Our site and trade customers cut card, film, carpet and foam all day and want a heavier-duty knife than the slim ones we sell them now.
We need an 18 mm snap-off utility knife whose blade locks by itself.

1. Blades: it takes the standard bought blade, 18 x 0.5 x 100 mm, with nine scores 8 mm apart at 60 degrees to the edge. The 5.2 mm hole lies 10 to 11 mm from the heel, depending on the supplier.
2. Lock: the blade locks when the thumb lifts, with no second action, at least once per segment. It holds 100 N along the blade, push or pull.
3. Thumb: one hand releases and slides the blade with no more than 15 N.
4. Cutting: 60 N across the edge at the tip, with one segment out. The blade has no more than 0.3 mm of play in thickness at the nose.
5. Storage: the retracted tip lies at least 5 mm inside.
6. Economy: every segment can be used except the piece with the hole.
7. Upkeep: users snap off segments without pliers or fingers on the blade. They change blades without tools and without loose small parts.
8. Size: it fits a belt pouch 200 mm long, 50 mm wide and 25 mm deep, and weighs no more than 120 g.
9. Conditions: damp or gloved hands, and dust from board and carpet. It must be easy to spot among offcuts and take a 3 mm lanyard cord.
10. Supply: 500,000 a year at a middle-market price, so cost matters, but not ahead of the lock. The maker is a plastics moulder with a metal press shop. Final assembly is by hand, with no screws or glue.

## Design

**What the knife has to hold**

1. Two loads set the design. 100 N along the blade must pass from the blade's hole to the hand at any lock position. 60 N across the edge pushes the blade's spine sideways. The thumb may spend only 15 N, so the lock must tell the thumb from the blade.

**A track thin enough to cut with**

2. The blade runs in a folded channel of 0.8 mm stainless 430, 20.2 x 4.3 mm outside. An all-plastic track is the cheaper choice. The lock's tooth bears on a flank only about 0.67 mm long, and at ABS's 45 MPa, 100 N needs 2.2 mm². That makes a lip 3.3 mm thick before any margin, about four times the steel one. In steel the flank bears 100 / (0.67 x 0.8) = 190 MPa, against a yield of about 300.

3. Two lips fold over the blade, 8 mm apart. They step down 0.75 mm, which leaves 0.15 mm above the blade and puts it at mid height. Its spine then meets the flat of the wall instead of a bend.

4. At the nose the floor is pressed up 1.25 mm into an anvil. It leaves 0.7 mm under the lips for a 0.5 mm blade, so 0.2 mm of play. Its top edge lies 2 to 4 mm behind the score that is to break. Its rear flank is also the slider's front stop.

5. Twelve notches, 8 mm apart, match the scores, so every segment stands at the nose in the same way. The travel is 11 x 8 = 88 mm, plus 0.4 mm to the stop. That brings the last usable segment's tip about 10 mm out.

**A lock that tells thumb from blade**

6. A sprung detent is the simplest lock, but it lets go at the same force whoever pushes: 100 N of hold means 100 N at the thumb. A clamping wheel holds well but needs a second action. So the button gets lost motion: it first withdraws a pawl, then moves the blade.

7. An acetal carrier takes the blade on a 5 mm peg, which bears 100 / (5 x 0.5) = 40 MPa. The pawl slides across in the carrier's pocket, and its tooth enters a notch by 1.3 mm. The flanks slope 6 degrees (tan 6° = 0.11), so ordinary steel-on-steel friction keeps the load from driving the tooth out.

8. The pawl is hardened sintered steel. A coil of 0.25 mm wire pushes it home with about 1.2 N.

9. The button shifts 2.2 mm either way on the carrier. A V cam with 40 degree slopes draws the pawl back 2.2 x tan 40° = 1.85 mm, which is 0.55 mm clear of the lip. Only then does a rib under the button meet a dog on the carrier. When the thumb lifts, the pawl's pin slides down the V and centres the button, so no second spring is needed.

10. The thumb pushes about 8 mm above the cam and tends to tip the button. Standing on the carrier's deck, the button would be supported only to 5.2 mm ahead of the lock. Three runners on the lips carry the support to 12 mm on one side and 16 mm on the other. A thumb over the middle that presses down as hard as it pushes needs support 10.5 mm ahead, so the button stays flat. Ribs along the whole button would invite the thumb out to 15.3 mm ahead of the lock, where it tips the button. So there are only four, from 2.9 mm behind the lock to 4.9 mm ahead. A push on the front one needs support 4.9 + 8.2 = 13.1 mm ahead, and the runners give 14 mm on the centre line. A pull on the rear one needs 2.9 + 8.2 = 11.1 mm behind, and they give 12 mm.

**A tail that opens**

11. The button stands up through the handle's slot, so a slot closed at the rear would trap the slider. The bridge that closes it therefore belongs to the end cap. With the cap off, the slider comes out with button, pawl and spring still on it, and the blade tilts off the peg. The price is two fine joint lines beside the bridge.

12. The cap is also the slider's rear stop, so a friction fit could be knocked loose. A latch on the core's tongue holds it, with a 0.7 mm barb and 0.25 mm of play. Finger ribs on the back release it.

13. For snapping, a separate box would be one more thing to lose. The cap has a slit in its joint face instead, 8 mm deep, with its floor slanted like the scores. It tapers from 1.0 to 0.6 mm high, for a 0.5 mm blade.

**Hard inside, soft outside**

14. An ABS core is moulded round the channel and keys through three 3 mm holes in its floor: 100 / (3 x 7.1) = 4.7 MPa in shear. A channel pushed into a finished handle would need a fastening and some play. The choice costs a long core pull in both handle moulds. The holes lie near the cap's joint, because the plastic shrinks toward them and the joint then moves little.

15. The spine side is about 12 mm thick and would sink if solid, so a tapered hollow runs up it from the joint.

16. A TPE grip covers the core, 2 mm thick on the flat faces. It has a finger hollow, five scallops on the belly and six slanted grooves on the spine. Cap and core are yellow, and the core shows through as a pad on the spine.

**Making 500,000 a year**

- Channel: progressive die. One thickness throughout, inside radii of one thickness, and the anvil's foot 0.9 mm clear of the bends. It ends only 0.6 mm from the nose's edge, so that edge must be trimmed after the anvil is pressed. Polishing dresses the nose and the lips, where the runners slide.
- Pawl: pressed, sintered, hardened and tumbled. Two levels, no undercuts.
- Lock spring: coiled, with closed ends.
- Core and grip: two shots over the channel, with a slide from the rear. The steel shuts on the channel's lips.
- Carrier: two mould halves. Windows under the snap barbs save side slides.
- Button: cored from below, with two side slides for its snap windows.
- End cap: one slide forms the hollows and the slit. The TPE thumb pad and bridge are a second shot.
- Blade: bought, about 60 HRC.

**Assembly**

1. Mould the core round the channel, then the grip over the core.
2. Hang the blade on the carrier's peg and feed both in from the rear.
3. Drop in the pawl, tooth in the first notch, and set the spring behind it.
4. Press the button down through the slot until it snaps onto the carrier.
5. Push on the finished cap until the latch clicks.
6. Run the slider through its travel, try the lock, and retract the blade.

**Check against the brief**

1. Blades: met. The peg has 0.2 mm of clearance in the hole, and the carrier takes holes up to 11.5 mm from the heel.
2. Lock: self-locking every 8 mm, met at the notches. If the thumb lifts between two, the blade can slide to the next before it locks. 100 N, to be tested: flank, peg and keys hold by the sums above, but the pawl sits off-centre in its pocket. The pocket's wall sees an estimated 45 to 50 MPa, where acetal yields at about 65. At 150 N a corner may yield.
3. Thumb force: missed at the worst. Estimates are 5 N at friction 0.2 and 10 to 14 N at 0.28, but 26 N with the thumb on the smooth front end, beyond the ribs, and 19 to 30 N if the lock runs wholly dry and dusty. A pull on the smooth rear end tips the button too. Measure it on first samples after a life test. Before release the V cam needs flatter slopes with more lost motion, for which slider and handle must grow a few millimetres, as the snap posts and the bridge leave no room. A flatter V also centres the button more weakly, and the pawl must still drop home in a dry and dusty lock. Slope, lost motion and spring are still to be worked out together, and the model still has the 40 degree cam.
4. Cutting: play is 0.2 mm as drawn, against 0.3. Lips and anvil may together stray by 0.1 mm in height, which the press tool has yet to show. 60 N to be tested. The last segment is the worst case, with the hole 11 mm from the heel: the short blade levers on the nose and can load the peg with 60 x 10.4 / 7.3 = 85 N, and the end of the channel's wall with 60 + 85 = 145 N. That wall is 0.8 mm thick and stands free of the handle. Its bending must be worked out before release, and if it yields, the nose needs a stiffer wall.
5. Storage: met, 12 mm inside.
6. Economy: met. At the last notch the last usable segment's edge lies wholly outside the nose, by 1.7 mm, or 0.7 mm with the hole 11 mm from the heel.
7. Upkeep: met in layout, with no tool. The cap comes off and the slider comes out whole, with its small parts on it. Snapping and the latch's force, an estimated 10 N, are to be tested.
8. Size: met, 173 x 43 x 20 mm and about 100 g.
9. Conditions: colour met. Cord met, with a slot 12 x 3.6 mm. Grip with damp or gloved hands to be tested. Dust: thumb force missed, as under 3. Whether the tooth still seats in dusty notches, with 0.1 mm to spare at the bottom, is to be tested too.
10. Supply: no screws or glue, met. Price not costed.

design.py (build123d, millimetres) builds the pieces and their assembly, and ends with product, the parts list, where each made piece names the folder of its shop programs. Its other words: bodies: what moves as one, the first standing still; joins: how the copies of a body hold; joints: a tree, each at 0 in the pose drawn; after: joints that move first; holds_by: the pair that keeps a setting, or hand, or load; stops: copies that meet at the end of a range; followers: pushed along until they touch; springs: their two ends; order: each copy with the way it comes from, and how far; show: about six seconds of the product at work; stands: false if it is held, hung or bolted down; limbs: a latch, tab or flap that bends as part of its piece; yearly: how many are made in a year; spec: the ratings, loads, sizes and flows of such a product.

FILE: design.py
"""Snap-off utility knife, 18 mm, with a self-locking slider.
In every piece but the spring x runs across (spine at +x), y toward the nose, z toward the button."""
from functools import cache
from itertools import accumulate
from math import cos, dist, radians, tan

from build123d import *


# Blade: the standard 18 x 100 x 0.5 snap-off blade, bought
BLADE_W, BLADE_T, BLADE_L, BLADE_HOLE = 18, 0.5, 100, 5.2
SLANT = 30  # of the scores, the blade's ends and the cap's joint
RISE = tan(radians(SLANT))
HEEL = 10  # from the hole back to the blade's end; the carrier has room for 11.5
TIP = BLADE_L - BLADE_W * RISE - HEEL
EDGE_ANGLE, SCORE_DEPTH = 22, 0.12
PITCH, SCORES, FIRST_SCORE = 8, 9, 5.5

# Channel: the lips step down onto the blade, so that its spine bears on the flat of the wall
SHEET, BEND_R, TRACK_W, LIP_GAP = 0.8, 0.8, 18.6, 8
TRACK_H, STEP, STEP_ANGLE = 2.7, 0.75, 30
STEP_X = 7.3
FOOT_X = STEP_X - STEP / tan(radians(STEP_ANGLE))
ROOF_Z, SIDE_X, FLAT_X = TRACK_H / 2, TRACK_W / 2 + SHEET, TRACK_W / 2 - BEND_R
LIP_Z, TOP_Z = ROOF_Z - STEP, ROOF_Z + SHEET
CHANNEL_Y = 28.5  # rear end, clear of the cap
NOSE = [(FLAT_X, 168.8), (7.5, 170.4), (-3.5, 173.2), (-FLAT_X, 169.5)]  # the walls run straight to this end, without taper
NOSE_LIP_X, NOSE_LIP_Y = -5.4, 154  # the left lip is cut back along the nose
HOME_Y, NOTCHES = 50, 12  # the lock's rest position
NOTCH_L, NOTCH_DEPTH, NOTCH_R, FLANK = 3.6, 1.4, 0.4, 6
STROKE = (NOTCHES - 1) * PITCH + 0.4  # to the front stop, just past the last notch
ANVIL_AT, ANVIL_TURN = (0.8, 167.4), -14
ANVIL_L, ANVIL_W, ANVIL_R, ANVIL_H = 11, 5.4, 2, 1.25  # the raised floor of the nose ends clear of the bends and stops the carrier
KEY_D, KEYS = 3, [(-5.4, y) for y in (38, 46, 54)]  # the core keys into these holes and shrinks toward them, so they lie near the cap's joint

# Handle: rows are (x, y) on the rim and (x, y) where the rounding meets the flat face
TAIL_HALF, THINNING = 9, 0.015  # half the thickness at the tail and its fall per mm
ROUNDING = [(0, 0), (0.06, 0.42), (0.26, 0.75), (0.59, 0.94), (1, 1)]  # (inward, upward) from rim to face
BELLY = [(-17, 139.5, -10.4, 139.5), (-15.3, 133, -9.8, 133), (-14.3, 125, -9.3, 125), (-15.1, 118.5, -9.5, 118.5), (-16.1, 113, -9.8, 113),
         (-15.7, 104, -9.7, 104), (-15.6, 90, -9.7, 90), (-15.8, 72, -9.8, 72), (-16.7, 49, -10.4, 49), (-17.5, 28, -11, 28)]
TAIL = [(-17, 15, -10.8, 16), (-15.2, 7.8, -10, 10), (-10.5, 1.8, -7.8, 6.2), (-4, 0, -4, 5), (5, 2.7, 2.8, 7.2), (14.5, 9, 10, 12.5),
        (20, 15.8, 13.8, 18.5), (23, 24, 15, 25.5), (24.6, 33, 15.2, 33.5)]
SPINE = [(25.1, 46, 15, 46), (24.7, 66, 14.5, 66), (23.8, 86, 14, 86), (22.5, 103, 13.2, 103), (20.3, 122, 12, 122), (17.4, 140, 10.8, 140)]
FRONT = [(15.8, 151, 10.1, 149), (15, 156, 9.8, 151.8), (14, 159.7, 9.4, 153.4), (11.5, 161.6, 8.4, 154.3), (8.5, 158.6, 6.8, 154.3),
         (5, 156.5, 4.2, 154), (0, 156.3, 0, 153.8), (-7, 156.8, -6, 154), (-11.8, 155.3, -8.5, 153), (-15.2, 152, -9.8, 150.5), (-16.3, 146, -10.2, 145.5)]
SKIN, CORE_R = 2, 4
CORE = [(-12.3, 152), (-12.2, 120), (-13.2, 45), (-12.7, 4), (22, 4), (22.2, 60), (20.9, 94), (18.2, 120), (13.2, 152)]
SPINE_HOLLOW = [(30, 11.9, 20.2, 4.3, 2.6), (100, 12.6, 18.6, 3.3, 2.3), (135, 13, 15, 1.9, 0.8)]  # rows of y, from x, to x, half height and radius
SPINE_PAD = [(22, 146.3), (15.1, 134.3), (19.8, 96.5), (30, 88.7), (40, 120)]
JOINT_Y = 27  # where the cap's joint crosses the centre line
JOINT = [(30, 31.2), (14, JOINT_Y + 14 * RISE), (-7, JOINT_Y - 7 * RISE), (-20, -4.5)]
SLOT_W, SLOT_Y, SLOT_R, SLOT_SKIN = 14.2, 30.2, 1, 1.2
SEAM_R, DRAFT, SLIDE_DRAFT = 0.6, 1, 0.6
GROOVES, GROOVE_Y, GROOVE_PITCH, GROOVE_REACH, GROOVE_R, GROOVE_DEPTH = 6, 42, 8.3, 3.8, 1.5, 1
SCALLOPS, SCALLOP_Y, SCALLOP_R, SCALLOP_ARC = 5, 72.7, 2.8, 10

# End cap and its latch
LANYARD_AT, LANYARD_L, LANYARD_W, LANYARD_TURN = (16.1, 20.8), 12, 3.6, 74
PAD = [(12.7, 29.6, 2.6), (-4.4, 19.5, 3), (-11.2, 2.9, 3.6), (8, 10.4, 4)]  # corners and their radii
PAD_SUNK, PAD_PROUD = 1.1, 0.2
HOLLOW = [(-15, 40), (-14.5, 13), (-10, 13), (-9.9, 6.5), (-6, 3.3), (1, 4), (11.4, 10), (11.6, 17.5), (14.6, 28.3), (21, 28.3), (21.3, 40)]
SPIGOT_Z, UPPER_Z = (-5.6, -2.4), (1.9, 5)  # the cap's two hollows
CAP_TAPER = tan(radians(SLIDE_DRAFT))
SPIGOT_Y, FIT = 7.5, 0.08  # the spigot's end and its play
LATCH_W, LATCH_T, LATCH_Y, LATCH_H, LATCH_PLAY = 8, 1.5, 11, 0.7, 0.25
WINDOW_L, FINGER_Y, FINGER_W = 4.2, 13.5, 11  # the barb's window and the finger's notch in the cap's back
PRESS_Y, PRESS_RIBS, PRESS_PITCH, PRESS_T = 17.6, 3, 2.6, 1.4  # the latch's finger ribs
BRIDGE_Z, LEDGE_W, LEDGE_L = 6.2, 12, 2.6  # the bridge comes off with the cap and lets the slider out
LINK_W, LINK_H, LINK_Y = 4, 1.1, 19.5  # the duct that joins the bridge to the pad
SNAPPER_X, SNAPPER_Z, SNAPPER_L, SNAPPER_W = 3.4, -0.25, 18.8, 0.8  # the slit for snapping off a segment

# Slider, about the middle of the lock
PEG_Y, PEG_D, PEG_H, PEG_R = 22.5, 5, 2, 0.6  # fits the standard blade's hole
BASE_Z, SEAT_Z, WING_Z, DECK_Z, FLOOR_Z = -1.25, -0.05, 0.5, 2.2, -0.4  # underside, blade seat, wings, deck and pocket floor
BASE_X, BASE_Y, HEEL_X, LEAD_IN = 8.6, 14.5, 5.8, 0.6  # the carrier's side, rear end, heel and front chamfer
DECK_X, DECK_Y, POCKET_X = 3.85, 5.2, -2.9  # the deck between the lips, and the back of the pawl's pocket
POST_X, POST_Y, POST_T, POST_L, POST_Z, BARB, BARB_Z = 3.3, 7.4, 0.9, 2.2, 6.6, 0.7, 5.5  # the posts that hold the button
BARB_ROOM = 0.3  # the window under a barb is so much larger, for the lean of the mould's pin
DOG_W, DOG_L, DOG_Z, PLAY = 2.6, 3.4, 4.8, 0.1  # the dogs that the button drives, and the running play
PAWL_X, PAWL_W, PAWL_H, FORK_X, FORK_W = (-0.9, 3.6), 5.8, 2.5, 2.1, 2.8  # the pawl, forked round the spring
TOOTH_X, TOOTH_W, TOOTH_R, PIN_X, PIN_D, PIN_H = 5.3, 3, 0.3, 3.8, 2, 1.6  # its tooth and the pin that follows the cam
SPRING_D, WIRE, COILS, SPRING_FREE, SPRING_Z = 2.4, 0.25, 6, 6.8, 0.9
SPRING_L = FORK_X - POCKET_X
UNLOCK, CAM_ANGLE, CAM_X, CAM_L = 2.2, 40, 2.65, 7.8  # the button's lost motion, and its V cam
LIFT = UNLOCK * tan(radians(CAM_ANGLE))
BUTTON_L, BUTTON_W, BUTTON_R, BUTTON_Y = 37, 13.5, 6, 2.3
BUTTON_Z, BUTTON_TOP, BUTTON_ROOF, WALL_X = 2.3, 10.7, 2.5, 3.55
RELIEF_Y, RELIEF_Z = 6.5, 3.5  # room under the button's nose to tilt the blade off the peg
RUNNER_X, RUNNER_W, RUNNER_RAMP = 4.8, 1.2, 1  # the button rides on the lips, so that the thumb cannot tip it
RUNNERS = [(-1, -13, 17), (1, -13, -4), (1, 4, 13)]  # rows of side, from y and to y, clear of the pawl's tooth and of the blade as it tilts off the peg
DRIVER_X, DRIVER_W, DRIVER_L = -0.3, 1.8, 8  # the rib under the button that meets the dogs
RIBS, RIB_Y, RIB_PITCH, RIB_L, RIB_R, RIB_H = 4, 1, 2.6, 12.2, 1.1, 0.55  # the thumb ribs stay near the lock, where a push or pull cannot tip the button


def face(sunk):
    """The handle's flat front face, or a plane below it."""
    return Plane((0, 0, TAIL_HALF - sunk), x_dir=(1, 0, 0), z_dir=(0, THINNING, 1))


@cache
def shape():
    """The front half of handle and cap together, rounded from the rim to the flat face."""
    levels = []
    for inward, upward in ROUNDING:
        edges = []
        for rows in (BELLY, [BELLY[-1], *TAIL, *SPINE, *FRONT, BELLY[0]]):
            run = [0, *accumulate(dist(a[:2], b[:2]) for a, b in zip(rows, rows[1:]))]
            plan = [(x + (fx - x) * inward, y + (fy - y) * inward) for x, y, fx, fy in rows]
            points = [(x, y, upward * (TAIL_HALF - THINNING * y)) for x, y in plan]
            edges.append(Edge.make_spline(points, [Vector(0, -1, upward * THINNING)] * 2, parameters=run, scale=False))
        levels.append(Wire(edges))
    return Solid.make_loft(levels)


def prism(corners, radius=0, z=0, height=12, taper=0):
    """An upright block on a polygon with rounded corners."""
    with BuildPart() as block:
        with BuildSketch(Plane.XY.offset(z)) as plan:
            Polygon(*corners, align=None)
            if radius:
                fillet(plan.vertices(), radius)
        extrude(amount=height, dir=(0, 0, 1), taper=taper)
    return block.part


def box(x0, x1, y0, y1, z0, z1, taper=0):
    """A block between two corners; with taper it narrows upward."""
    return prism([(x0, y0), (x1, y0), (x1, y1), (x0, y1)], 0, z0, z1 - z0, taper)


def on_handle(start, way):
    """Where a ray meets the handle, and the normal there."""
    return shape().find_intersection_points(Axis(start, way))[0]


def groove(y):
    """A rod that is bent round the spine at a slant, sunk into it, and curls out at its end."""
    rim, out = on_handle((40, y, 0.1), (-1, 0, 0))
    top, up = on_handle((rim.X - GROOVE_REACH, y + GROOVE_REACH * RISE, 20), (0, 0, -1))
    rim, top = rim + out * (GROOVE_R - GROOVE_DEPTH), top + up * (GROOVE_R - GROOVE_DEPTH)
    with BuildPart() as rod:
        with BuildLine():
            arc = ThreePointArc((top.X, top.Y, -top.Z), (rim.X, rim.Y, 0), top)
            TangentArc(top, top + (arc % 1 + (top - arc.arc_center).normalized()) * (GROOVE_R + 0.4), tangent=arc % 1)
        with BuildSketch(Plane(arc @ 0, x_dir=arc @ 0 - arc.arc_center, z_dir=arc % 0)):
            Circle(GROOVE_R)
        sweep()
    return rod.part


def scallop(y):
    """Part of a ring round the belly, sunk into it."""
    rim = on_handle((-40, y, 0.1), (1, 0, 0))[0].X + GROOVE_DEPTH
    axis = Axis((rim + SCALLOP_ARC, y, 0), (0, 1, 0))
    with BuildPart() as ring:
        with BuildSketch(Plane((rim - SCALLOP_R, y, 0), x_dir=(-1, 0, 0), z_dir=(0, 0, 1))):
            Circle(SCALLOP_R)
        revolve(axis=axis, revolution_arc=120)
    return ring.part.rotate(axis, -60)


def both_sides(front, back=None):
    """A whole body from its front half and the mirror image of that, or of another half."""
    halves = front, (back or front).mirror(Plane.XY)
    return Solid(Shell([f for half in halves for f in half.faces() if abs(f.center().Z) > 0.01]))


def trimmed(half, cutters, radius, mode=Mode.SUBTRACT):
    """Cuts half of the handle, and rounds the new edges on its outside."""
    with BuildPart() as part:
        add(half)
        add(cutters, mode=mode)
        fillet([e for e in part.edges(Select.NEW) if (e @ 0.5).Z > 0.1 and shape().shell().distance_to(e @ 0.5) < 0.001], radius)
    return part.part


def cap_room():
    """All that lies behind the cap's joint."""
    return prism([(-20, -20), (30, -20), *JOINT], 4, -12, 24)


def spine_room():
    """Where the core comes through the grip."""
    return prism(SPINE_PAD, 2, taper=2 * DRAFT)


def track(grow=0):
    """The inside of the channel along the whole knife, or with grow its outside."""
    half = [(TRACK_W / 2, -ROOF_Z), (TRACK_W / 2, ROOF_Z), (STEP_X, ROOF_Z), (FOOT_X, LIP_Z)]
    radii = [BEND_R, BEND_R, BEND_R, BEND_R + SHEET]
    with BuildPart() as bar:
        with BuildSketch(Plane.XZ):
            with BuildLine():
                FilletPolyline(*half, *[(-x, z) for x, z in half[::-1]], radius=radii + radii[::-1], close=True)
            make_face()
            if grow:
                offset(amount=grow)
        extrude(amount=190, dir=(0, 1, 0))
    return bar.part


def slot():
    """The button's slot, from the slanted bridge to the nose."""
    x = SLOT_W / 2
    return prism([(-x, SLOT_Y - x * RISE), (x, SLOT_Y + x * RISE), (x, 180), (-x, 180)], 1, ROOF_Z, 9, -DRAFT)


def gateway(width, end=40):
    """The slot's run out to the rear, which the bridge closes."""
    return box(-width / 2, width / 2, 10, end, ROOF_Z, 10, -DRAFT)


def passage():
    """The carrier's way in, from the cap's joint to the channel."""
    with BuildPart() as way:
        with BuildSketch(Plane.XZ.offset(-35)):
            Rectangle(2 * SIDE_X + 0.2, 2 * TOP_Z + 0.1)
        extrude(amount=35, taper=-SLIDE_DRAFT)
        add(prism(channel_plan(), z=-6), mode=Mode.SUBTRACT)
    return way.part


def spine_hollow():
    """The tapered room in the thick spine, open toward the cap."""
    with BuildPart() as room:
        for y, x0, x1, z, radius in SPINE_HOLLOW:
            with BuildSketch(Plane.XZ.offset(-y)):
                with BuildLine():
                    FilletPolyline((x0, -z), (x1, -z), (x1, z), (x0, z), radius=radius, close=True)
                make_face()
        loft(ruled=True)
    return room.part


def wedge(z0, z1):
    """A slab between two heights at the cap's joint, thinning toward the tail."""
    with BuildPart() as slab:
        with BuildSketch(Plane.YZ):
            Polygon(*[(y, z + way * (JOINT_Y - y) * CAP_TAPER) for y, z, way in ((0, z0, 1), (45, z0, 1), (45, z1, -1), (0, z1, -1))], align=None)
        extrude(amount=40, both=True)
    return slab.part


def hollow(z0, z1, fit=0):
    """A room in the cap; with fit, what goes into it."""
    with BuildPart() as room:
        with BuildSketch() as plan:
            Polygon(*HOLLOW, align=None)
            fillet(plan.vertices(), 1)
            offset(amount=-fit)
        extrude(amount=10, both=True)
        add(wedge(z0 + fit, z1 - fit), mode=Mode.INTERSECT)
    return room.part


def keys():
    with BuildPart() as plugs:
        with BuildSketch(Plane.XY.offset(-ROOF_Z)), Locations(*KEYS):
            Circle(KEY_D / 2)
        extrude(amount=-2 * SHEET)
    return plugs.part


def channel_plan():
    """The floor's outline; the bends and walls end square."""
    right, left = CHANNEL_Y + FLAT_X * RISE, CHANNEL_Y - FLAT_X * RISE
    return [(-12, left), (-FLAT_X, left), (FLAT_X, right), (12, right), (12, NOSE[0][1]), *NOSE, (-12, NOSE[-1][1])]


def lip_gap():
    """What is open between the lips: the notched edge, the lead-in for the lock, and the lips' front ends."""
    x, deep = LIP_GAP / 2, LIP_GAP / 2 + NOTCH_DEPTH
    mouth, bottom = NOTCH_L / 2, NOTCH_L / 2 - NOTCH_DEPTH * tan(radians(FLANK))
    teeth = [(u, HOME_Y + k * PITCH + v) for k in range(NOTCHES) for u, v in ((x, -mouth), (deep, -bottom), (deep, bottom), (x, mouth))]
    right = NOSE[0][1]
    return [(-x, 20), (deep + 0.1, 20), (deep + 0.1, CHANNEL_Y + 3.5), (x, CHANNEL_Y + 8), *teeth, (x, right - 1.5), (deep, right), (FLAT_X, right), (FLAT_X, 180),
            (NOSE_LIP_X, 180), (NOSE_LIP_X, NOSE_LIP_Y), (-x, NOSE_LIP_Y - 1.2)]


def anvil(z):
    """The raised floor of the nose: it backs the blade at the score, and stops the carrier."""
    with BuildPart() as boss:
        for up, grow in ((0, ANVIL_H), (ANVIL_H, 0)):
            with BuildSketch(Pos(*ANVIL_AT, z + up) * Rot(0, 0, ANVIL_TURN)):
                RectangleRounded(ANVIL_L + 2 * grow, ANVIL_W + 2 * grow, ANVIL_R + grow)
        loft(ruled=True)
    return boss.part


@cache
def make_channel():
    with BuildPart() as channel:
        add(track(SHEET))
        add(track(), mode=Mode.SUBTRACT)
        add(prism(channel_plan(), z=-6), mode=Mode.INTERSECT)
        with BuildSketch() as gap:
            Polygon(*lip_gap(), align=None)
            fillet([v for v in gap.vertices() if HOME_Y - PITCH < v.Y < NOSE_LIP_Y + 1], NOTCH_R)
        extrude(amount=3, mode=Mode.SUBTRACT)
        add(anvil(-ROOF_Z))
        add([anvil(-TOP_Z), keys()], mode=Mode.SUBTRACT)
    return channel.part


@cache
def core_body():
    """What the grip is moulded over: a rounded bar with a slot."""
    with BuildPart() as half:
        with BuildSketch(face(SKIN)) as plan:
            Polygon(*CORE, align=None)
            fillet(plan.vertices(), CORE_R + 1)
        extrude(amount=-8, taper=-3 * DRAFT)
        fillet(half.faces().sort_by(Axis.Z)[-1].edges(), CORE_R)
        split(bisect_by=Plane.XY)
    return both_sides(half.part) - gateway(SLOT_W + 2 * SLOT_SKIN, 180)


def spine_pad():
    return both_sides(trimmed(shape(), spine_room(), SEAM_R, Mode.INTERSECT))


def spigot():
    """The tongue that carries the cap, with the latch in its middle."""
    low, high = SPIGOT_Z
    under, x = low + FIT + (JOINT_Y - LATCH_Y) * CAP_TAPER, LATCH_W / 2
    with BuildPart() as tongue:
        add(hollow(low, high, FIT))
        add(prism([(-15, SPIGOT_Y), (11.45, SPIGOT_Y), (11.8, 40), (-15, 40)], z=-6), mode=Mode.INTERSECT)  # clear of the spine's hollow
        add(cap_room(), mode=Mode.INTERSECT)
        for side in (-1, 1):  # tapered slits free the latch
            add(prism([(side * (x - 0.3), 6), (side * (x + 1.5), 6), (side * (x + 1.1), 32), (side * x, 32)], z=-6), mode=Mode.SUBTRACT)
        with BuildSketch(Plane.YZ):  # room for it to bend
            Polygon((6, low + LATCH_T), (32, low + LATCH_T + 0.4), (32, 0), (6, 0), align=None)
        extrude(amount=x + 0.2, both=True, mode=Mode.SUBTRACT)
        with BuildSketch(Plane.YZ):  # its barb, with a shallow lead-in
            Polygon((SPIGOT_Y, under + 0.3), (SPIGOT_Y, under), (LATCH_Y - 1, under - LATCH_H), (LATCH_Y, under - LATCH_H), (LATCH_Y, under + 0.3), align=None)
        extrude(amount=x - 0.5, both=True)
        with BuildSketch(Plane.XY.offset(under + 0.1)), Locations((0, PRESS_Y)), GridLocations(0, PRESS_PITCH, 1, PRESS_RIBS):  # ribs, flush with the cap's back
            RectangleRounded(LATCH_W - 1, PRESS_T, 0.5)
        extrude(amount=-TAIL_HALF - under, taper=DRAFT)
    return tongue.part


@cache
def make_core():
    with BuildPart() as core:
        add(core_body())
        add([cap_room(), track(SHEET) - keys(), passage()], mode=Mode.SUBTRACT)
        add([spigot(), spine_pad()])
        add(spine_hollow(), mode=Mode.SUBTRACT)
    return core.part


@cache
def grip_halves():
    """The grip's front, with the bridge, and its back."""
    half = trimmed(shape(), [groove(GROOVE_Y + k * GROOVE_PITCH) for k in range(GROOVES)], SEAM_R)
    half = trimmed(half, [scallop(SCALLOP_Y + k * GROOVE_PITCH) for k in range(SCALLOPS)], 2 * SEAM_R)
    half = trimmed(trimmed(half, spine_room(), SEAM_R), cap_room(), SEAM_R)
    return trimmed(half - track(SHEET), slot(), SLOT_R), half - track(SHEET).mirror(Plane.XY)  # the back has no slot


@cache
def grip_body():
    """The outside of the grip."""
    return both_sides(*grip_halves()) - gateway(SLOT_W - PLAY)


@cache
def make_grip():
    with BuildPart() as grip:
        add(grip_body())
        add(core_body() + passage(), mode=Mode.SUBTRACT)
    return grip.part


def pad_block(sunk, proud):
    """The cap's pad, from below the cap's face to above it."""
    with BuildPart() as block:
        with BuildSketch(face(sunk)) as plan:
            Polygon(*[p[:2] for p in PAD], align=None)
            for x, y, radius in PAD:
                fillet(plan.vertices().sort_by_distance((x, y, 0))[0], radius)
        extrude(amount=sunk + proud)
    return block.part


def link():
    """A well in the pad's recess, and the duct from there to the bridge."""
    well = pad_block(2.5, 0) & box(-LINK_W / 2 - 1, LINK_W / 2 + 1, LINK_Y, 40, 0, 12)
    with BuildPart() as duct:
        with BuildSketch(Plane.XZ.offset(-30)), Locations((0, BRIDGE_Z + 0.1)):
            Rectangle(LINK_W, LINK_H + 0.1, align=(Align.CENTER, Align.MIN))
        extrude(amount=29 - LINK_Y, taper=SLIDE_DRAFT)
        add(well, mode=Mode.SUBTRACT)
    return well, duct.part


@cache
def make_cap_pad():
    well, duct = link()
    with BuildPart() as pad:
        add(pad_block(PAD_SUNK, PAD_PROUD))
        fillet(pad.faces().sort_by(Axis.Z)[-1].edges(), SEAM_R)
        add([well, duct & cap_room()])
        add(grip_halves()[0] & box(-SLOT_W / 2, SLOT_W / 2, 10, 40, BRIDGE_Z, 12))  # the bridge
    return pad.part


def cap_rooms():
    """The two hollows, the duct, and the snapping slit: one segment deep, with its mouth and floor slanted like the scores."""
    with BuildPart() as rooms:
        with BuildSketch(Plane.XZ.offset(-40)), Locations((SNAPPER_X, SNAPPER_Z)):
            Rectangle(SNAPPER_L + 0.3, SNAPPER_W + 0.3)
        extrude(amount=30, taper=SLIDE_DRAFT)
        split(bisect_by=Plane((0, JOINT_Y - PITCH, 0), z_dir=(-RISE, 1, 0)))
        add([hollow(*SPIGOT_Z), hollow(*UPPER_Z), link()[1]])
    return rooms.part

@cache
def cap_body():
    with BuildPart() as eye:
        with BuildSketch():
            with Locations(LANYARD_AT):
                SlotOverall(LANYARD_L, LANYARD_W, rotation=LANYARD_TURN)
        extrude(amount=10, taper=-1.5 * DRAFT)
    return both_sides(trimmed(shape() & cap_room(), eye.part, SEAM_R))

@cache
def make_cap():
    with BuildPart() as cap:
        add(cap_body())
        x = LEDGE_W / 2  # the ledge under the bridge
        add(prism([(u, JOINT_Y + v + u * RISE) for u, v in ((-x, -1), (x, -1), (x, LEDGE_L), (-x, LEDGE_L))], 0, UPPER_Z[1] + 0.1, BRIDGE_Z - UPPER_Z[1] - 0.1))
        add([cap_rooms(), pad_block(PAD_SUNK, 1), link()[0]], mode=Mode.SUBTRACT)
        with BuildSketch(Plane.XY.offset(SPIGOT_Z[0] + 0.5)):  # the barb's window, and the finger's notch round the ribs
            with Locations((0, LATCH_Y + LATCH_PLAY)):
                RectangleRounded(LATCH_W + 1, WINDOW_L, 0.6, align=(Align.CENTER, Align.MAX))
            with Locations((0, FINGER_Y)):
                RectangleRounded(FINGER_W, JOINT_Y, 1.5, align=(Align.CENTER, Align.MIN))
        extrude(amount=-5, taper=-DRAFT, mode=Mode.SUBTRACT)
    return cap.part


def make_blade():
    x = BLADE_W / 2
    bevel = BLADE_T / 2 / tan(radians(EDGE_ANGLE / 2))
    with BuildPart() as blade:
        with BuildSketch():
            Polygon((-x, x * RISE - HEEL), (x, -x * RISE - HEEL), (x, TIP - x * RISE), (-x, TIP + x * RISE), align=None)
            Circle(BLADE_HOLE / 2, mode=Mode.SUBTRACT)
        extrude(amount=BLADE_T)
        with BuildSketch(Plane.XZ):  # the edge, bevelled on both sides
            Polygon((-x, BLADE_T / 2), (bevel - x, 0), (x, 0), (x, BLADE_T), (bevel - x, BLADE_T), align=None)
        extrude(amount=BLADE_L, both=True, mode=Mode.INTERSECT)
        with Locations(*[Location((0, FIRST_SCORE + k * PITCH, BLADE_T - SCORE_DEPTH), (0, 0, -SLANT)) * Rot(45, 0, 0) for k in range(SCORES)]):
            Box(2 * BLADE_W, 1, 1, align=(Align.CENTER, Align.MIN, Align.MIN), mode=Mode.SUBTRACT)
    return blade.part


def make_carrier():
    heel = [(u, JOINT_Y - HOME_Y + u * RISE) for u in (HEEL_X, BASE_X)]  # it stops on the cap
    dog, pocket, bay = DRIVER_L / 2 + UNLOCK, PAWL_W / 2 + PLAY, 2 * POST_Y - DECK_Y
    front = Pos(*ANVIL_AT, -ROOF_Z) * Rot(0, 0, ANVIL_TURN) * Pos(0, -ANVIL_W / 2 - ANVIL_H)
    front = Plane(Pos(0, -HOME_Y - STROKE) * front)  # the foot of the anvil, where the carrier stops
    with BuildPart() as carrier:
        add(prism([(-BASE_X, -BASE_Y), (HEEL_X, -BASE_Y), *heel, (BASE_X, 35), (-BASE_X, 35)], 0, BASE_Z, WING_Z - BASE_Z))
        add([box(-10, 10, DECK_Y, 40, SEAT_Z, 1), box(-DECK_X - 1, DECK_X + 1, -bay, -DECK_Y, SEAT_Z, 1)], mode=Mode.SUBTRACT)
        with BuildSketch(Plane(front.origin, x_dir=front.y_dir, z_dir=front.x_dir)):  # the chamfer leads it into the channel, and lies on the anvil's flank
            Polygon((0, 0), (LEAD_IN, LEAD_IN), (LEAD_IN, 3), (20, 3), (20, 0), align=None)
        extrude(amount=20, both=True, mode=Mode.SUBTRACT)
        for y0, y1 in ((-DECK_Y, DECK_Y), (-BASE_Y, -bay)):
            add(box(-DECK_X, DECK_X, y0, y1, WING_Z, DECK_Z))
        add(box(-DOG_W / 2, DOG_W / 2, -dog - DOG_L, dog + DOG_L, SEAT_Z, DECK_Z))
        for y in (dog, -dog - DOG_L):
            add(box(-DOG_W / 2, DOG_W / 2, y, y + DOG_L, DECK_Z, DOG_Z, SLIDE_DRAFT))
        add(box(PLAY - WALL_X, DRIVER_X - DRIVER_W / 2 - PLAY, -DECK_Y, DECK_Y, DECK_Z, DOG_Z, SLIDE_DRAFT))  # the guide, between the button's wall and rib
        add(box(POCKET_X, TOOTH_X + 0.4, -pocket, pocket, FLOOR_Z, DECK_Z), mode=Mode.SUBTRACT)
        add(box(-DECK_X, 0, -pocket, pocket, DECK_Z, POST_Z), mode=Mode.SUBTRACT)
        with Locations((0, PEG_Y, SEAT_Z)):
            Cylinder(PEG_D / 2, PEG_H, align=(Align.CENTER, Align.CENTER, Align.MIN))
        fillet(carrier.edges(Select.LAST).sort_by(Axis.Z)[-1], PEG_R)
        # four barbed posts for the button, with a window under each barb
        post = [(POST_X - POST_T, SEAT_Z), (POST_X, SEAT_Z), (POST_X, BARB_Z), (POST_X + BARB, BARB_Z), (POST_X + BARB, BARB_Z + 0.2),
                (POST_X - 0.05, POST_Z), (POST_X - POST_T + 0.08, POST_Z)]
        for side in (-1, 1):
            for y in (-POST_Y, POST_Y):
                with Locations((side * (POST_X + (BARB + BARB_ROOM) / 2), y)):
                    Box(BARB + BARB_ROOM, POST_L + 2 * BARB_ROOM, 10, mode=Mode.SUBTRACT)
                with BuildSketch(Plane.XZ.offset(-y)):
                    Polygon(*[(side * u, z) for u, z in post[::side]], align=None)
                extrude(amount=POST_L / 2, both=True)
    return carrier.part


def make_pawl():
    back, front = PAWL_X
    root = TOOTH_W / 2 + (TOOTH_X - front) * tan(radians(FLANK))
    half = [(FORK_X, FORK_W / 2), (back, FORK_W / 2), (back, PAWL_W / 2), (front, PAWL_W / 2), (front, root), (TOOTH_X, TOOTH_W / 2)]
    with BuildPart() as pawl:
        add(prism([*[(x, -y) for x, y in half], *half[::-1]], TOOTH_R, 0, PAWL_H))
        with Locations((PIN_X, 0, PAWL_H)):
            Cylinder(PIN_D / 2, PIN_H, align=(Align.CENTER, Align.CENTER, Align.MIN))
    return pawl.part


def make_spring():
    with BuildPart() as spring:
        with BuildSketch():
            Circle(SPRING_D / 2)
            Circle(SPRING_D / 2 - WIRE, mode=Mode.SUBTRACT)
        extrude(amount=SPRING_L)
    return spring.part


def button_windows(side):
    """The two windows in one side of the button; the barbs never reach their ends."""
    with BuildPart() as pins:
        with BuildSketch(Plane.YZ.offset(side * (WALL_X - 0.2))):
            with Locations(*[(y, (BARB_Z + POST_Z) / 2) for y in (-POST_Y, POST_Y)]):
                Rectangle(POST_L + 2 * UNLOCK + 0.6, POST_Z - BARB_Z + 0.1)
        extrude(amount=side * 5, taper=-DRAFT / 2)
    return pins.part


def button_body():
    """The outside of the button, with its thumb ribs."""
    z = BUTTON_TOP + RIB_H - RIB_R
    with BuildPart() as ribs:
        with BuildSketch(Plane.YZ), Locations((RIB_Y, z)), GridLocations(RIB_PITCH, 0, RIBS, 1):
            Circle(RIB_R)
        extrude(amount=BUTTON_W, both=True)
        with BuildSketch(Plane.XZ), Locations((0, z)):
            SlotOverall(RIB_L, 2 * RIB_R + 0.1)
        extrude(amount=BUTTON_L, both=True, mode=Mode.INTERSECT)
    with BuildPart() as body:
        with BuildSketch(Plane.XY.offset(BUTTON_Z)), Locations((0, BUTTON_Y)):
            RectangleRounded(BUTTON_W, BUTTON_L, BUTTON_R)
        extrude(amount=BUTTON_TOP - BUTTON_Z, taper=DRAFT)
        fillet(body.faces().sort_by(Axis.Z)[-1].edges(), 1)
        add(ribs.part)
    return body.part


def make_button():
    slope, depth = tan(radians(CAM_ANGLE)), BUTTON_TOP - BUTTON_ROOF - BUTTON_Z
    apex = PIN_X + PIN_D / 2 / cos(radians(CAM_ANGLE)) + 0.02
    mouth, rear, front = (apex - CAM_X) / slope, BUTTON_Y - BUTTON_L / 2 + 3, BUTTON_Y + BUTTON_L / 2 - 3
    cam = [(WALL_X, CAM_L / 2), (CAM_X, CAM_L / 2), (CAM_X, mouth)]  # either slope of its V draws the pawl out of the notch
    sole = LIP_Z + SHEET + PLAY
    with BuildPart() as button:
        add(button_body())
        with BuildSketch(Plane.XY.offset(BUTTON_Z)) as plan:
            Polygon((-WALL_X, front), (-WALL_X, rear), (WALL_X, rear), *[(x, -y) for x, y in cam], (apex, 0), *cam[::-1], (WALL_X, front), align=None)
            fillet([v for v in plan.vertices() if abs(v.Y) > CAM_L], 1.5)
        extrude(amount=depth, taper=SLIDE_DRAFT, mode=Mode.SUBTRACT)
        with BuildSketch(Plane.XY.offset(BUTTON_Z)), Locations((DRIVER_X, 0)):  # the rib also keeps pawl and spring down
            Rectangle(DRIVER_W, DRIVER_L)
        extrude(amount=depth + 0.5, taper=-SLIDE_DRAFT)
        add(box(-BUTTON_W, BUTTON_W, RELIEF_Y, 30, 0, RELIEF_Z), mode=Mode.SUBTRACT)
        for side, y0, y1 in RUNNERS:  # ramped at both ends, to ride over the notches
            with BuildSketch(Plane.YZ.offset(side * RUNNER_X)):
                Polygon((y0, RELIEF_Z), (y0, BUTTON_Z), (y0 + RUNNER_RAMP, sole), (y1 - RUNNER_RAMP, sole), (y1, BUTTON_Z), (y1, RELIEF_Z), align=None)
            extrude(amount=RUNNER_W / 2, both=True)
        add([button_windows(-1), button_windows(1)], mode=Mode.SUBTRACT)
    return button.part


UPRIGHT = Rot(90, 0, 0)


def at(x, y, z):
    """A point of the pieces' frame, in the upright knife."""
    return [x, -z, y]


if __name__ == "__main__":
    assembly = Compound(children=[
        UPRIGHT * make_channel(),  # Channel-1
        UPRIGHT * make_core(),  # Handle core-1
        UPRIGHT * make_grip(),  # Grip-1
        UPRIGHT * make_cap(),  # End cap-1
        UPRIGHT * make_cap_pad(),  # Cap pad-1
        UPRIGHT * Pos(0, HOME_Y, 0) * make_carrier(),  # Carrier-1
        UPRIGHT * Pos(0, HOME_Y, FLOOR_Z) * make_pawl(),  # Pawl-1
        UPRIGHT * Pos(POCKET_X, HOME_Y, SPRING_Z) * Rot(0, 90, 0) * make_spring(),  # Lock spring-1
        UPRIGHT * Pos(0, HOME_Y + PEG_Y, SEAT_Z) * make_blade(),  # Blade-1
        UPRIGHT * Pos(0, HOME_Y, 0) * make_button(),  # Button-1
    ])

product = {
    "name": "Snap-off utility knife, 18 mm",
    "yearly": 500000,
    "pieces": {
        "Channel": {"folder": "channel", "material": "stainless steel 430", "finish": "stainless steel"},
        "Handle core": {"folder": "core", "material": "ABS", "finish": "#eeb100 plastic"},
        "Grip": {"folder": "grip", "material": "TPE", "finish": "#434345 rubber"},
        "End cap": {"folder": "cap", "material": "ABS", "finish": "#eeb100 plastic"},
        "Cap pad": {"folder": "cap_pad", "material": "TPE", "finish": "#434345 rubber"},
        "Carrier": {"folder": "carrier", "material": "acetal (POM)", "finish": "#252527 plastic"},
        "Pawl": {"folder": "pawl", "material": "sintered steel", "finish": "blackened steel"},
        "Lock spring": {"folder": "spring", "material": "spring steel", "finish": "blackened steel"},
        "Blade": {"bought": "snap-off blade 18 x 100 x 0.5, carbon steel hardened to 60 HRC and ground", "material": "tool steel O1", "finish": "steel", "grams": 6},
        "Button": {"folder": "button", "material": "acetal (POM)", "finish": "#3d3d3f plastic"},
    },
    "bodies": {"handle": ["Channel-1", "Handle core-1", "Grip-1", "End cap-1", "Cap pad-1"], "slider": ["Carrier-1", "Lock spring-1", "Blade-1"],
               "pawl": ["Pawl-1"], "button": ["Button-1"]},
    "joins": [["Handle core-1", "Channel-1", "overmould"], ["Grip-1", "Handle core-1", "overmould"], ["Cap pad-1", "End cap-1", "overmould"],
              ["End cap-1", "Handle core-1", "snap"], ["Button-1", "Carrier-1", "snap"]],
    "joints": [
        {"name": "blade", "type": "slide", "on": "handle", "moves": "slider", "at": at(0, HOME_Y, 0), "axis": [0, 0, 1], "range": [0, STROKE],
         "after": {"thumb": UNLOCK, "lock": LIFT}, "holds_by": ["Pawl-1", "Channel-1"]},
        {"name": "thumb", "type": "slide", "on": "slider", "moves": "button", "at": at(0, HOME_Y, DECK_Z), "axis": [0, 0, 1], "range": [-UNLOCK, UNLOCK],
         "holds_by": ["Pawl-1", "Button-1"]},  # let go, the sprung pawl centres it
        {"name": "lock", "type": "slide", "on": "slider", "moves": "pawl", "at": at(FORK_X, HOME_Y, SPRING_Z), "axis": [-1, 0, 0], "range": [0, LIFT]},
    ],
    "followers": [{"joint": "lock", "between": ["Pawl-1", "Button-1"], "toward": -1}],
    "springs": [{"copy": "Lock spring-1", "from": ["slider", at(POCKET_X, HOME_Y, SPRING_Z)], "to": ["pawl", at(FORK_X, HOME_Y, SPRING_Z)]}],
    "limbs": [{"name": "latch", "of": "Handle core-1", "box": [[-LATCH_W / 2 - 0.3, SPIGOT_Y - 1, -10], [LATCH_W / 2 + 0.3, JOINT_Y - 2.5, -3]],
               "at": at(0, JOINT_Y - 2.5, SPIGOT_Z[0] + LATCH_T / 2), "axis": [-1, 0, 0], "range": [0, 4.2]}],
    "stops": [{"joint": "blade", "at": 0, "between": ["Carrier-1", "End cap-1"]}, {"joint": "blade", "at": STROKE, "between": ["Carrier-1", "Channel-1"]},
              *[{"joint": "thumb", "at": end, "between": ["Button-1", "Carrier-1"]} for end in (-UNLOCK, UNLOCK)]],
    "order": [
        {"put": ["Channel-1"]}, {"put": ["Handle core-1"], "from": [0, 0, -1], "travel": 150}, {"put": ["Grip-1"], "from": [0, 0, 1], "travel": 160},
        {"group": "slider", "steps": [{"put": ["Carrier-1"]}, {"put": ["Blade-1"], "from": [0, -1, 0], "travel": 10}]},
        {"put": ["@slider"], "from": [0, 0, -1], "travel": 160},
        *[{"put": [copy], "from": [0, -1, 0], "travel": 15} for copy in ("Pawl-1", "Lock spring-1", "Button-1")],
        {"group": "cap", "steps": [{"put": ["End cap-1"]}, {"put": ["Cap pad-1"], "from": [0, -1, 0], "travel": 5}]},
        {"put": ["@cap"], "from": [0, 0, -1], "travel": 35},
    ],
    "show": [{"move": {"thumb": UNLOCK}, "seconds": 0.4}, {"move": {"blade": 6 * PITCH}, "seconds": 1.6}, {"move": {"thumb": 0}, "seconds": 0.8},
             {"move": {"thumb": -UNLOCK}, "seconds": 0.8}, {"move": {"blade": 0}, "seconds": 1.6}, {"move": {"thumb": 0}, "seconds": 0.4}],
    "stands": False,
    "spec": {"size": [173, 42, 20], "grams": 100,
             "loads": [*[{"on": "Blade-1", "newtons": 100, "way": [0, 0, way], "at": at(0, HOME_Y + PEG_Y + TIP, SEAT_Z + BLADE_T / 2)} for way in (-1, 1)],
                       {"on": "Blade-1", "newtons": 60, "way": [1, 0, 0], "at": at(-BLADE_W / 2, HOME_Y + PEG_Y + TIP, SEAT_Z + BLADE_T / 2)}]},
}
